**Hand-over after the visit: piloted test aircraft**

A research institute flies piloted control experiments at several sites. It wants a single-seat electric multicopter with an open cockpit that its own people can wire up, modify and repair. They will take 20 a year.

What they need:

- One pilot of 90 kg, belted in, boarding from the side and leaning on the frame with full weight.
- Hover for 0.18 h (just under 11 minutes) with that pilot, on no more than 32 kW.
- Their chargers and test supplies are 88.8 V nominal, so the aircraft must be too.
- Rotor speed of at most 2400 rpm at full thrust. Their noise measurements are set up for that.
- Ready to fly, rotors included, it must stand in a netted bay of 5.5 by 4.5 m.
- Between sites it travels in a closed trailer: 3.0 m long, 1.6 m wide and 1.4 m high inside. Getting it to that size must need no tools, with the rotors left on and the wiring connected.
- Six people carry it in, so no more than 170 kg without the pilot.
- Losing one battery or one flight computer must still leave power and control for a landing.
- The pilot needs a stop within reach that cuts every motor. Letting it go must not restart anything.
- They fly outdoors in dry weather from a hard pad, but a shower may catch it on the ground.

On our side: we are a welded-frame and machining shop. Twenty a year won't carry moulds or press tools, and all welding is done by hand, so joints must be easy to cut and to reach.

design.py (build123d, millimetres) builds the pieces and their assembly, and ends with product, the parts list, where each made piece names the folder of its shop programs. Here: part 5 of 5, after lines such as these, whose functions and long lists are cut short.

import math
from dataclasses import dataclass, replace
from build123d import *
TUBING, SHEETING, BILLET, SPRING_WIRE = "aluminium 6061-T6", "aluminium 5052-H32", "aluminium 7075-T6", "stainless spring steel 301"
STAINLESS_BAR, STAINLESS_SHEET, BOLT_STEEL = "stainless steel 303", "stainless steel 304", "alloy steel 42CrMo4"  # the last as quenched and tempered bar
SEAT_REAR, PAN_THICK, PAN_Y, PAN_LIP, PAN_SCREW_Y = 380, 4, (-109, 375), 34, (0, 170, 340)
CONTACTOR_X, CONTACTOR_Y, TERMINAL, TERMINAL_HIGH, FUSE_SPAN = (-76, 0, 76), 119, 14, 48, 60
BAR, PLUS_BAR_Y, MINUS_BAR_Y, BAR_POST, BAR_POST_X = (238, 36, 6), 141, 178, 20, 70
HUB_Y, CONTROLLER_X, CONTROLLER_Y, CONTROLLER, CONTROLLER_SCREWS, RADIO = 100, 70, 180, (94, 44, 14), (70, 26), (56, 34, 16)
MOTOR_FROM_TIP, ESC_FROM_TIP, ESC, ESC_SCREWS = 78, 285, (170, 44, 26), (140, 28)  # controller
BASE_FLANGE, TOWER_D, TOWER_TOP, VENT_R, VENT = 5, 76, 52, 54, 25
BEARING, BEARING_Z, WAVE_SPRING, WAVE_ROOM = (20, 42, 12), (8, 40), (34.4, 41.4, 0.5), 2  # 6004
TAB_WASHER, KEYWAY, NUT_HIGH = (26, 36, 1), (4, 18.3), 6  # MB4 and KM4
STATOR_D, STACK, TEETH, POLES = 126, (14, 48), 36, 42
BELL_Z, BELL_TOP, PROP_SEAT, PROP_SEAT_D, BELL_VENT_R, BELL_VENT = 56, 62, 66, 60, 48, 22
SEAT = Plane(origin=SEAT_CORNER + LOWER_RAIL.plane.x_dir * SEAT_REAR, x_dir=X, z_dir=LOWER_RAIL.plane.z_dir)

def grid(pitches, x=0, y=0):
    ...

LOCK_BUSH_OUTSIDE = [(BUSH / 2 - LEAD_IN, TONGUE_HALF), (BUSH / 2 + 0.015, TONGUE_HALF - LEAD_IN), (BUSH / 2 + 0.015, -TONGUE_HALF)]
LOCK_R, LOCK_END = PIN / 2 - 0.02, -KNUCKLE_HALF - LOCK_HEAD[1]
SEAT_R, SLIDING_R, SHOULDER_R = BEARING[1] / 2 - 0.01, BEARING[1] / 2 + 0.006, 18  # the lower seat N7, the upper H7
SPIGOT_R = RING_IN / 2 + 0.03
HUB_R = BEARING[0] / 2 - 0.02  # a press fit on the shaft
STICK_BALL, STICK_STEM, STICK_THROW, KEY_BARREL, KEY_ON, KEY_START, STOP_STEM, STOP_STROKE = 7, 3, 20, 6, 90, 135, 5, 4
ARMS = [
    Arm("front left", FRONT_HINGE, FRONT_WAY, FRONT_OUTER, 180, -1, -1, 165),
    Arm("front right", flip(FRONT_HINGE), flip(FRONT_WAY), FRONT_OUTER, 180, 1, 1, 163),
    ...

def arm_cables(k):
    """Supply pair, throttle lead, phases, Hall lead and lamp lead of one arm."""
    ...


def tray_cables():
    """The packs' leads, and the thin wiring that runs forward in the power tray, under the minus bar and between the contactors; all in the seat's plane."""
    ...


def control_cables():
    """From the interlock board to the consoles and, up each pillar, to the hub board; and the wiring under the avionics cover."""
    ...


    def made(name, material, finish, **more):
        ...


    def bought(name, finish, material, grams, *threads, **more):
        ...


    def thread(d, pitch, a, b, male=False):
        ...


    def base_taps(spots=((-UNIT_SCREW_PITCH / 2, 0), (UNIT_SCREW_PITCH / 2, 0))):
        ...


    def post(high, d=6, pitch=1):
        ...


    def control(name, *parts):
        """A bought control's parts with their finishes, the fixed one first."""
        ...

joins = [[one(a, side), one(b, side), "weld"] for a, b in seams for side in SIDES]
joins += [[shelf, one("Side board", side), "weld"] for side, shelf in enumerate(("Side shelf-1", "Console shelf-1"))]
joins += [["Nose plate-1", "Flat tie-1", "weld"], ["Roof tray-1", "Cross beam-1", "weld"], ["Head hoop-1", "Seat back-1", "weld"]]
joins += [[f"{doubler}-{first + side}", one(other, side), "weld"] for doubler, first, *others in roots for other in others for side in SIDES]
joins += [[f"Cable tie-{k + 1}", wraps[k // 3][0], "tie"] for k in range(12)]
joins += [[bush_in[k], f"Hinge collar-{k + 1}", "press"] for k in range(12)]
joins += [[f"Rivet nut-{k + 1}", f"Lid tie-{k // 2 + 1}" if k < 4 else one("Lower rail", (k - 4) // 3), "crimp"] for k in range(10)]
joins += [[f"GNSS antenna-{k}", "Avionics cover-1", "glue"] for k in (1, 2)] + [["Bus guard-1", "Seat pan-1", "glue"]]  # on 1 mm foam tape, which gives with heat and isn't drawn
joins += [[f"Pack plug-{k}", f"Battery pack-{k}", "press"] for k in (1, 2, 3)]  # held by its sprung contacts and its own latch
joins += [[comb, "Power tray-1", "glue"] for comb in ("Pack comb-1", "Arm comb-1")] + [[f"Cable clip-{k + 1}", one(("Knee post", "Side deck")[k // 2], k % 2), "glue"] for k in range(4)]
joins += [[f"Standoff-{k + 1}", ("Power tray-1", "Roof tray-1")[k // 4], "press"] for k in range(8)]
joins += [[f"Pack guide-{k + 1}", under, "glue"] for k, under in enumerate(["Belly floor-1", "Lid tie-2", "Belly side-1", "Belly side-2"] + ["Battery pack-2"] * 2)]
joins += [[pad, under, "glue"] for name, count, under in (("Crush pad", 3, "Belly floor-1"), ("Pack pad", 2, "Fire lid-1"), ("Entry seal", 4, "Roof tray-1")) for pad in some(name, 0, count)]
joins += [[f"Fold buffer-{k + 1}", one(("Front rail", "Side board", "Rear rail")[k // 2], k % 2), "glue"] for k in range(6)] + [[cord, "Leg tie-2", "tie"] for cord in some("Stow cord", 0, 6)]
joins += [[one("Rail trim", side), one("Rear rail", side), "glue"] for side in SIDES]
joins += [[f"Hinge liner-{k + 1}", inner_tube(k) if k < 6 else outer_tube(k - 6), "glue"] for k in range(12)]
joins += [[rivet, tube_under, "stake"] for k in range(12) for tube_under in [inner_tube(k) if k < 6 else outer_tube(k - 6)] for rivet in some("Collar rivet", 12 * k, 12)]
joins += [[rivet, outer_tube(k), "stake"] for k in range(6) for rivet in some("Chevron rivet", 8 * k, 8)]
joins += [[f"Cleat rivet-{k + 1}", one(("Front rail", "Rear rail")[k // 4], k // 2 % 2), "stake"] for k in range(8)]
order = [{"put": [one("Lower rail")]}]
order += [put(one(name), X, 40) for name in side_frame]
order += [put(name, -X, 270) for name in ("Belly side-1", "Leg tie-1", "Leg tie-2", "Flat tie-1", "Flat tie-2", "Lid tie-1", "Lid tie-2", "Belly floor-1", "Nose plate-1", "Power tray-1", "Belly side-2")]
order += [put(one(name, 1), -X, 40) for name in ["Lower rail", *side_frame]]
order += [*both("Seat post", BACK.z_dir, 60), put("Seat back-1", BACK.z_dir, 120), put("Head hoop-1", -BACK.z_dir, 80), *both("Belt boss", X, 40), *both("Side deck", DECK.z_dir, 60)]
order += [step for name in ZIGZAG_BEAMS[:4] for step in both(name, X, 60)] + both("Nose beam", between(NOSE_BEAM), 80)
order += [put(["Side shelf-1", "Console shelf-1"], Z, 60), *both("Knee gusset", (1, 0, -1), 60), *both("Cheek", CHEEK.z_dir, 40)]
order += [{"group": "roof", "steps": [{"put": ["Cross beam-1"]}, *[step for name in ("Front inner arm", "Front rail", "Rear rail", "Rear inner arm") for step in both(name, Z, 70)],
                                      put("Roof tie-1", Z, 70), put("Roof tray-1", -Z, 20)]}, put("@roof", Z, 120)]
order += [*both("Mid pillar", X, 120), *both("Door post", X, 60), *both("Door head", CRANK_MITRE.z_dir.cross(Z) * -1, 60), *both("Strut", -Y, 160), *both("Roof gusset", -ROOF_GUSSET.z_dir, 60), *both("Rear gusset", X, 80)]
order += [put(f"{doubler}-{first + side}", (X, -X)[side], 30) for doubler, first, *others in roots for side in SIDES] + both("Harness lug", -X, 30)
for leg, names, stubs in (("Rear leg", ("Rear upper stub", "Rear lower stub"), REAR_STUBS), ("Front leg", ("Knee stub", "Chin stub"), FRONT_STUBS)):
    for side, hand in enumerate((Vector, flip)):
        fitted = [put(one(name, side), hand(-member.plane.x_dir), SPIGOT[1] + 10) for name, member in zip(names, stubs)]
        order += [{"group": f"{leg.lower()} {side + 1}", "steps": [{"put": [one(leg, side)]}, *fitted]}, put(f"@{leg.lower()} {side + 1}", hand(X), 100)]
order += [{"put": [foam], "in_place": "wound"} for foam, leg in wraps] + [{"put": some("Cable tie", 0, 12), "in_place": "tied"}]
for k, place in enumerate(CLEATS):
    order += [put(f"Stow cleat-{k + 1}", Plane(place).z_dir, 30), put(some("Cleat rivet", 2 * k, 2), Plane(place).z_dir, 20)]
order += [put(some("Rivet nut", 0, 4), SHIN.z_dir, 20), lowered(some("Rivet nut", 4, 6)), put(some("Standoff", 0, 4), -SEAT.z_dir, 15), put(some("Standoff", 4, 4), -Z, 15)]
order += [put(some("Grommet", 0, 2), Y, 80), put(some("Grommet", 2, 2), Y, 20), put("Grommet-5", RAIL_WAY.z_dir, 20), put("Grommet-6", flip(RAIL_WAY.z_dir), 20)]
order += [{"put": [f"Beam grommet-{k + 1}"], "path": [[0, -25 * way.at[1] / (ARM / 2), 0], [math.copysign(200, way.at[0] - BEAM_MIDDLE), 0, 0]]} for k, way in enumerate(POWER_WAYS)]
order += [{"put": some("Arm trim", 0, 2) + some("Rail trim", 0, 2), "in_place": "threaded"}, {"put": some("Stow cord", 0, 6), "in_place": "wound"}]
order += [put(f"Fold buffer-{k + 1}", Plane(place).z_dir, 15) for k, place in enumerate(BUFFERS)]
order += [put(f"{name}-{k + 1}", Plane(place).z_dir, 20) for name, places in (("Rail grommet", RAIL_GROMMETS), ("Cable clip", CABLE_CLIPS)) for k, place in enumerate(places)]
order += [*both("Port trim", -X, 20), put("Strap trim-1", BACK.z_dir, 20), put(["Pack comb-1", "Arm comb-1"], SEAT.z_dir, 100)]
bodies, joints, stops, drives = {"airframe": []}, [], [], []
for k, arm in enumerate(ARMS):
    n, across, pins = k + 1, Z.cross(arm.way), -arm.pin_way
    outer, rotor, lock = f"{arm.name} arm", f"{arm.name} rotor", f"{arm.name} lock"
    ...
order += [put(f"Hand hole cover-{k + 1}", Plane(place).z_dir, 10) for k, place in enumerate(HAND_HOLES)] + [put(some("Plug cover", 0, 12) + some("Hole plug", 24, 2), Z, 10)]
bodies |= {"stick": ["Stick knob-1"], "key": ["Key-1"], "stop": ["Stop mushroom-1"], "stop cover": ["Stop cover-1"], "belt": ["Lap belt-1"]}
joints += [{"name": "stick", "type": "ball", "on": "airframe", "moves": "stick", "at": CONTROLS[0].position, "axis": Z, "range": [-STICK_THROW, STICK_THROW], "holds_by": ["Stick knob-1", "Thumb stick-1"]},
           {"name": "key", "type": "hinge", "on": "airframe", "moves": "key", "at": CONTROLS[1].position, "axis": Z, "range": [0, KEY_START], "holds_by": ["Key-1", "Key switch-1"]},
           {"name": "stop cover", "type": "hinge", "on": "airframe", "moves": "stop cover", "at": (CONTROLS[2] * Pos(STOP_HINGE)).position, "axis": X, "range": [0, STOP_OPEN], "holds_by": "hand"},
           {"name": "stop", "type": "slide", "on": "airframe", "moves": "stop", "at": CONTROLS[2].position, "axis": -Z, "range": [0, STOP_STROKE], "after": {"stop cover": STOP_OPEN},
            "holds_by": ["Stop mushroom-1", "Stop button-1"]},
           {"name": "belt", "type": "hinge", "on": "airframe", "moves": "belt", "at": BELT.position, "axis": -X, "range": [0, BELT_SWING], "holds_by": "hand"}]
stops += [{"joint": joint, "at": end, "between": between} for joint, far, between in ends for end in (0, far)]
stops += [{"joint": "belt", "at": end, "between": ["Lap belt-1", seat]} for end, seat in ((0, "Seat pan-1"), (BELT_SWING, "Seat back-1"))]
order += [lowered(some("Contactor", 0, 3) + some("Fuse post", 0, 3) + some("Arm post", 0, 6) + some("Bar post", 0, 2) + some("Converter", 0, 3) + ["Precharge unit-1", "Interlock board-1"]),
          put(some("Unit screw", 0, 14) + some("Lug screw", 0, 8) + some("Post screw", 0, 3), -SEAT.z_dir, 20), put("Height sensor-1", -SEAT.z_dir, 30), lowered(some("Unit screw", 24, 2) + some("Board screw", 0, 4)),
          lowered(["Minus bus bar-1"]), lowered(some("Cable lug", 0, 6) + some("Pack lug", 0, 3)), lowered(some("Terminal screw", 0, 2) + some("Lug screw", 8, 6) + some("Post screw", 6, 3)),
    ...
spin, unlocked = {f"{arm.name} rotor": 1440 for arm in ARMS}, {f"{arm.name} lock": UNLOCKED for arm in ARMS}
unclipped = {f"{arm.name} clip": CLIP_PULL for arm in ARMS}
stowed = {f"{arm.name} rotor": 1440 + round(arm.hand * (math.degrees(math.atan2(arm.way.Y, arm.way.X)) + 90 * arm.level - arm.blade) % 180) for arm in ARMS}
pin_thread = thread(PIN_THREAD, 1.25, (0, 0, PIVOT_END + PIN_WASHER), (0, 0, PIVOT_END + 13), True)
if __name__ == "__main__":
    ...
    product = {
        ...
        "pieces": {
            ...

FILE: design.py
            **made("Lamp board", "FR4", "white plastic"), **made("Interlock board", "FR4", "green plastic"), **made("Hub board", "FR4", "green plastic"),
            **{f"{end} wrap {side}": bought("EPE foam sheet, 12 mm, cut to length", "white plastic", "foam", 40) for end in ("Rear", "Front") for side in ("left", "right")},
            "Cable tie": bought("cable tie 4.8 x 250", "black plastic", "PA6", 2, flexible=True),
            "Collar rivet": bought("blind rivet ISO 15983 4.8 x 12, stainless", "stainless steel", STAINLESS_SHEET, 2, set=True),
            "Cleat rivet": bought("blind rivet ISO 15983 4.8 x 12, stainless", "stainless steel", STAINLESS_SHEET, 2, set=True),
            "Chevron rivet": bought("blind rivet ISO 15977 3.2 x 8, aluminium", "aluminium", "aluminium 5052-H32", 0.5, set=True),
            "Hinge bush": bought("PTFE-lined wrapped bush 10 x 12 x 25", "bronze", "phosphor bronze", 7),
            "Pivot screw": bought("shoulder screw ISO 7379 10 x 50, M8, 12.9, zinc flake", "zinc steel", BOLT_STEEL, 44, pin_thread), "Pivot washer": {"bought": "ISO7089 M8"}, "Pivot nut": {"bought": "ISO7040 M8"},
            "Fold buffer": bought("self-adhesive silicone buffer 25 x 6", "white rubber", "silicone", 3),
            "Stow cord": bought("shock cord 5 x 950 with two hooks", "white rubber", "rubber NR", 30),
            **made("Lock clip", SPRING_WIRE, "stainless steel", flexible=True),
            **dict.fromkeys(("Ring pin", "Stator pin"), bought("spring pin ISO 8752 3 x 6", "blackened steel", "spring steel", 0.3)),
            "Motor dowel": bought("dowel pin ISO 8734 4 x 10, stainless C1", "stainless steel", "stainless steel 420", 1),
            "Wave spring": bought("wave spring washer for a 42 mm bearing, 3 free, 100 N at 2", "stainless steel", SPRING_WIRE, 1.6, flexible=True),
            "Tab washer": bought("tab washer MB4, DIN 5406", "steel", "mild steel S235", 3.5),
            "Stator": bought("frameless outrunner motor 140 x 34, 36 slots, 42 poles, 33 rpm/V, 100 V, 6 kW, 15 kW peak, with Hall sensor encoder", "copper", "electrical steel M270-35A", 1800),
            "Magnet ring": bought("frameless outrunner motor 140 x 34, 36 slots, 42 poles, 33 rpm/V, 100 V, 6 kW, 15 kW peak, with Hall sensor encoder", "#17181a paint", "mild steel S235", 790),
            "Bearing outer ring": {"bought": "BEARING 6004"}, "Bearing inner ring": {"bought": "BEARING 6004"},
            "Shaft lock nut": bought("slotted nut KM4, M20 x 1, DIN 981", "steel", "steel C45", 19, thread(20, 1, (0, 0, 0), (0, 0, NUT_HIGH))),
            "Propeller CCW": bought("carbon propeller 59 x 21 inch, anticlockwise", "#26272a plastic", "carbon fibre epoxy", 660),
            "Propeller CW": bought("carbon propeller 59 x 21 inch, clockwise", "#26272a plastic", "carbon fibre epoxy", 660),
            "Motor controller": bought("potted motor controller (ESC) 24S 100 V 200 A with two opto-isolated throttle inputs and change-over, input capacitors and lamp output", "black paint", "aluminium 6061-T6", 520, *base_taps(grid(ESC_SCREWS))),
            "Supply plug": bought("keyed latching angle plug, 2 poles 200 A and 3 signal pins, sealed", "black plastic", "PA6-GF30 V0", 30),
            "Motor plug": bought("keyed latching angle plug, 3 poles 200 A and 5 signal pins, sealed", "orange plastic", "PA6-GF30 V0", 35),
            "Lamp plug": bought("keyed latching plug, 2 poles 3 A, sealed", "black plastic", "PA6-GF30 V0", 2),
            "Plug cover": bought("oval blind rubber grommet 80 x 42 x 3, white", "white rubber", "rubber EPDM", 8), "Lead grommet": bought("blind rubber grommet 44 x 3, slit for its leads", "black rubber", "rubber EPDM", 4),
            "Hand hole cover": bought("blind rubber grommet 40 x 3, white", "white rubber", "rubber EPDM", 4), "Hole plug": bought("blind rubber grommet 14 x 3, white", "white rubber", "rubber EPDM", 0.5),
            **dict.fromkeys(("Arm trim", "Rail trim"), bought("rubber grommet strip for 3 mm sheet, cut to length", "black rubber", "rubber EPDM", 2)),
            "Grommet": bought("rubber grommet 22 x 19 x 3", "black rubber", "rubber EPDM", 2),
            "Beam grommet": bought("rubber grommet 40 x 36 x 3", "black rubber", "rubber EPDM", 3), "Rail grommet": bought("rubber grommet 16 x 13 x 2", "black rubber", "rubber EPDM", 1),
            "Lamp grommet": bought("push-in rubber grommet 8 x 4 x 12", "black rubber", "rubber EPDM", 1), "Port trim": bought("rubber grommet strip for 2 mm sheet, cut to length", "black rubber", "rubber EPDM", 2),
            "Strap trim": bought("rubber grommet strip for 3 mm sheet, white, cut to length", "white rubber", "rubber EPDM", 5),
            "Cable clip": bought("self-adhesive cable clip for a 9 mm bundle", "white plastic", "PA6", 1),
            "Lens": bought("lamp dome lens 36 mm", "clear", "PC", 4),
            "Battery pack": bought("lithium polymer battery 24S 88.8 V 27 Ah, 15C, in a hard case with handle, with 500 A fuse, charge socket, protection board (BMS, CAN, permit contact) and thermistor", "#3a3c40 plastic", "PC", 12000),
            "Pack plug": bought("keyed two-pole anti-spark plug 400 A with 5 signal pins, latching", "black plastic", "PA6-GF30 V0", 80),
            "Fused tap": bought("ring terminal M8 with in-line fuse 5 A 125 V DC", "red plastic", "copper", 5),
            **made("Pack pad", "foam", "black rubber"), **made("Pack guide", "PC V0", "white plastic"), **made("Entry seal", "foam", "black rubber"),
            "Crush pad": bought("EPP foam slab 80 g/l, 25 mm, cut to size", "white plastic", "foam", 58),
            "Contactor": bought("sealed DC contactor 150 V 500 A with auxiliary contact, coil 12 V 2 W", "black plastic", "PBT-GF30 V0", 380, *base_taps(),
                                *[thread(8, 1.25, (0, y, TERMINAL_HIGH), (0, y, TERMINAL_HIGH - 13)) for y in (TERMINAL, -TERMINAL)]),
            "Pack fuse": bought("bolt-down fuse 125 V DC 400 A, M8", "white plastic", "PBT-GF30 V0", 35), "Arm fuse": bought("bolt-down fuse 125 V DC 200 A, M6", "white plastic", "PBT-GF30 V0", 30),
            "Fuse post": post(TERMINAL_HIGH, 8, 1.25), "Arm post": post(TERMINAL_HIGH + BAR[2]), "Bar post": post(BAR_POST),
            "Cable lug": bought("tubular cable lug 25 mm2, M6", "tin", "copper", 10), "Pack lug": bought("tubular cable lug 50 mm2, M8", "tin", "copper", 24),
            "Precharge unit": bought("precharge controller 12 V with relay and 47 ohm 50 W resistor, bus sensing, ready output, 3 s time-out and thermal cut-out", "aluminium", "aluminium 6061-T6", 55, *base_taps()),
            "Converter": bought("isolated DC-DC converter 60 to 120 V in, 12 V 5 A out, with input fuse and remote on contact, 0.1 mA off", "black paint", "aluminium 6061-T6", 95, *base_taps()),
            "Height sensor": bought("laser height sensor 12 V, CAN", "black plastic", "PC", 20, *base_taps()),
            "Flight display": bought("sealed flight display 5 V with warning buzzer", "black plastic", "PC", 70, *base_taps()),
            "Flight controller": bought("flight controller 5 V with three damped IMUs and barometer, CAN port and cross-link for a second controller", "orange paint", "aluminium 6061-T6", 80, *base_taps(grid(CONTROLLER_SCREWS))),
            "Radio": bought("command and telemetry radio 5 V with whip antenna", "black plastic", "ABS", 45, *base_taps()),
            "GNSS antenna": bought("GNSS receiver with compass, 5 V, on an adhesive pad", "white plastic", "ASA", 45),
            **control("four-axis Hall joystick 12 V, two CAN channels, with take-off and landing buttons", ("Thumb stick", "black plastic"), ("Stick knob", "black plastic")),
            **control("key switch 24 V 6 A, off, on and sprung start, four poles", ("Key switch", "stainless steel"), ("Key", "stainless steel")),
            **control("latching emergency stop button with guard and sprung cover, 24 V 6 A, three poles", ("Stop button", "black plastic"), ("Stop mushroom", "red plastic"), ("Stop cover", "clear")),
            "Panel nut": bought("panel nut M22 x 1", "black plastic", "PA6-GF30", 3, thread(22, 1, (0, 0, 0), (0, 0, 5))),
            "Lap belt": bought("aircraft lap belt 1100 with four-point buckle and swivel anchor plates", "light grey plastic", "PET", 450),
            "Shoulder strap": bought("aircraft shoulder strap 900 with tongue and anchor plate", "light grey plastic", "PET", 170), "Harness screw": {"bought": "ISO7380 M10x25"},
            "Post screw": {"bought": "ISO7380 M8x12 with nylon patch"}, "Pack screw": {"bought": "ISO7380 M8x16 with nylon patch"}, "Bezel screw": {"bought": "ISO7380 M3x8 with nylon patch"},
            "Rivet nut": bought("blind rivet nut M5, flush head", "stainless steel", STAINLESS_SHEET, 2, thread(5, 0.8, (0, 0, 0), (0, 0, -12))),
            "Belt nut": {"bought": "ISO7040 M10"}, "Belt washer": {"bought": "ISO7089 M10"}, "Lug screw": {"bought": "ISO7380 M6x10 with nylon patch"},
            "Standoff": {"bought": "STANDOFF M3x8"}, "Motor screw": {"bought": "ISO4762 M8x25 with thread lock"}, "Clamp screw": {"bought": "ISO4762 M6x35 with thread lock", "finish": "blackened steel"},
            "Cap screw": {"bought": "ISO4762 M4x20 with nylon patch"}, "Controller screw": {"bought": "ISO7380 M4x10 with thread lock"}, "Unit screw": {"bought": "ISO7380 M4x8 with nylon patch"}, "Lamp screw": {"bought": "ISO7380 M3x8 with nylon patch"},
            "Board screw": {"bought": "ISO7380 M3x8 with nylon patch"}, "Panel screw": {"bought": "ISO7380 M5x16 with nylon patch"}, "Terminal screw": {"bought": "ISO7380 M6x12 with nylon patch"}, "Belt screw": {"bought": "ISO7380 M10x30 with thread lock"},
            "Cover screw": {"bought": "TAPPING 4.2x13"},
        },
        "bodies": bodies,
        "joins": joins,
        "joints": joints,
        "stops": stops,
        "bends": [[f"Lock clip-{k + 1}", f"Lock bolt-{k + 1}"] for k in range(6)],  # the bolt lifts the hooked leg by 2 as the clip is pulled off
        "drives": drives,
        "tolerances": {
            "Lock bush": {"general": "ISO 2768-mK", "features": [{"at": [LOCK_BUSH_OUTSIDE[-1][0], 0, 0], "size": "js6"}]},
            "Motor shaft": {"general": "ISO 2768-mK", "features": [{"at": [BEARING[0] / 2, 0, BEARING_Z[1]], "size": "js6", "ra": 0.8}]},
            "Motor bell": {"general": "ISO 2768-mK", "features": [{"at": [HUB_R, 0, BELL_TOP], "size": "JS7"}, {"at": [SPIGOT_R, 0, BELL_Z - 3], "size": "js7"}]},
            "Lock bolt": {"general": "ISO 2768-mK", "features": [{"at": [LOCK_R, 0, 0], "size": "js7"}]},
            "Motor base": {"general": "ISO 2768-mK", "features": [*[{"at": [r, 0, z + BEARING[2] / 2], "size": "JS7"} for r, z in zip((SEAT_R, SLIDING_R), BEARING_Z)],
                                                                  {"at": [0, TOWER_D / 2, sum(STACK) / 2], "size": "h7"}]}},
        "tools": [{"on": "Seat pan-1", "at": SEAT.from_local_coords((0, 250, PAN_THICK)), "payload_kg": 90}],

        "carries": [{"on": ["Seat pan-1"], "newtons": 900}],
        # Rails: 88.8 V, 360 A in hover and 1020 A at peak, from three packs, each through its own 500 A fuse, its 400 A plug, 50 mm2 leads, a 400 A fuse and a 500 A contactor to the plus bar; the minus bar is the return.
        #   With one pack out, the flight controllers hold the current to 800 A. 12 V, 5 A, from three converters, one on a 5 A fused tap of each pack, with no rail in common: each feeds its own contactor's coil,
        #   the third also the left feed (2 A fuse) and the height sensor, the first the right feed (2 A fuse), the second the precharge controller. 5 V, 1 A, from a regulator on each feed.
        # Motors: each has its controller in the arm; 170 A peak in a 25 mm2 pair behind its own 200 A fuse, three 16 mm2 phases and a Hall lead to the stator, and its own screened throttle lead from the hub board,
        #   with a signal from each flight controller: it follows the left one, and the right one as soon as that stops. No brakes or fans. Lamps: 12 V from each controller's lamp output.
        # Flight controllers: two, each with its own feed, 5 V, CAN bus, stick channel and GNSS receiver; they check each other over a cross-link. The left one has the display, the height sensor and the packs' boards,
        #   the right one the radio.
        # Key switch: one pole turns each converter on, so that nothing draws with the key off; while the motors are armed, either flight controller bridges these. The fourth pole, in the sprung start position, feeds the precharge controller.
        # Stop button: one pole in series with each contactor's coil, so it cuts all drives; each flight controller senses a pole, and disarms.
        # A contactor closes only while the key is held at start, the precharge controller finds the bus within 5 V of the pack in 3 s, and the pack's board permits it; then it holds itself. Releasing the stop closes nothing.
        "cables": [lead for k in range(6) for lead in arm_cables(k)] + tray_cables() + control_cables(),
        "order": order,
        "show": [{"move": {"key": KEY_START}, "seconds": 0.2}, {"move": {"key": KEY_ON}, "seconds": 0.1}, {"light": True, "seconds": 0.1}, {"move": spin, "seconds": 2.6, "steady": True}, {"move": stowed, "seconds": 0.3}, {"move": unclipped, "seconds": 0.2}, {"move": unlocked, "seconds": 0.4},
                 {"move": {f"{arm.name} fold": 90 for arm in ARMS if arm.level}, "seconds": 0.8}, {"move": {f"{arm.name} fold": 110 for arm in ARMS if not arm.level}, "seconds": 0.9},
                 {"move": {f"{arm.name} fold": 0 for arm in ARMS if not arm.level}, "seconds": 0.7}, {"move": {f"{arm.name} fold": 0 for arm in ARMS if arm.level}, "seconds": 0.6},
                 {"move": {name: 0 for name in unlocked}, "seconds": 0.3}, {"move": {name: 0 for name in unclipped}, "seconds": 0.2}],
        "spec": {"grams": 130000, "volts": 88.8, "watts": 32000, "run_hours": 0.18, "use": "vehicle, outdoor", "rpm": 2400},
    }
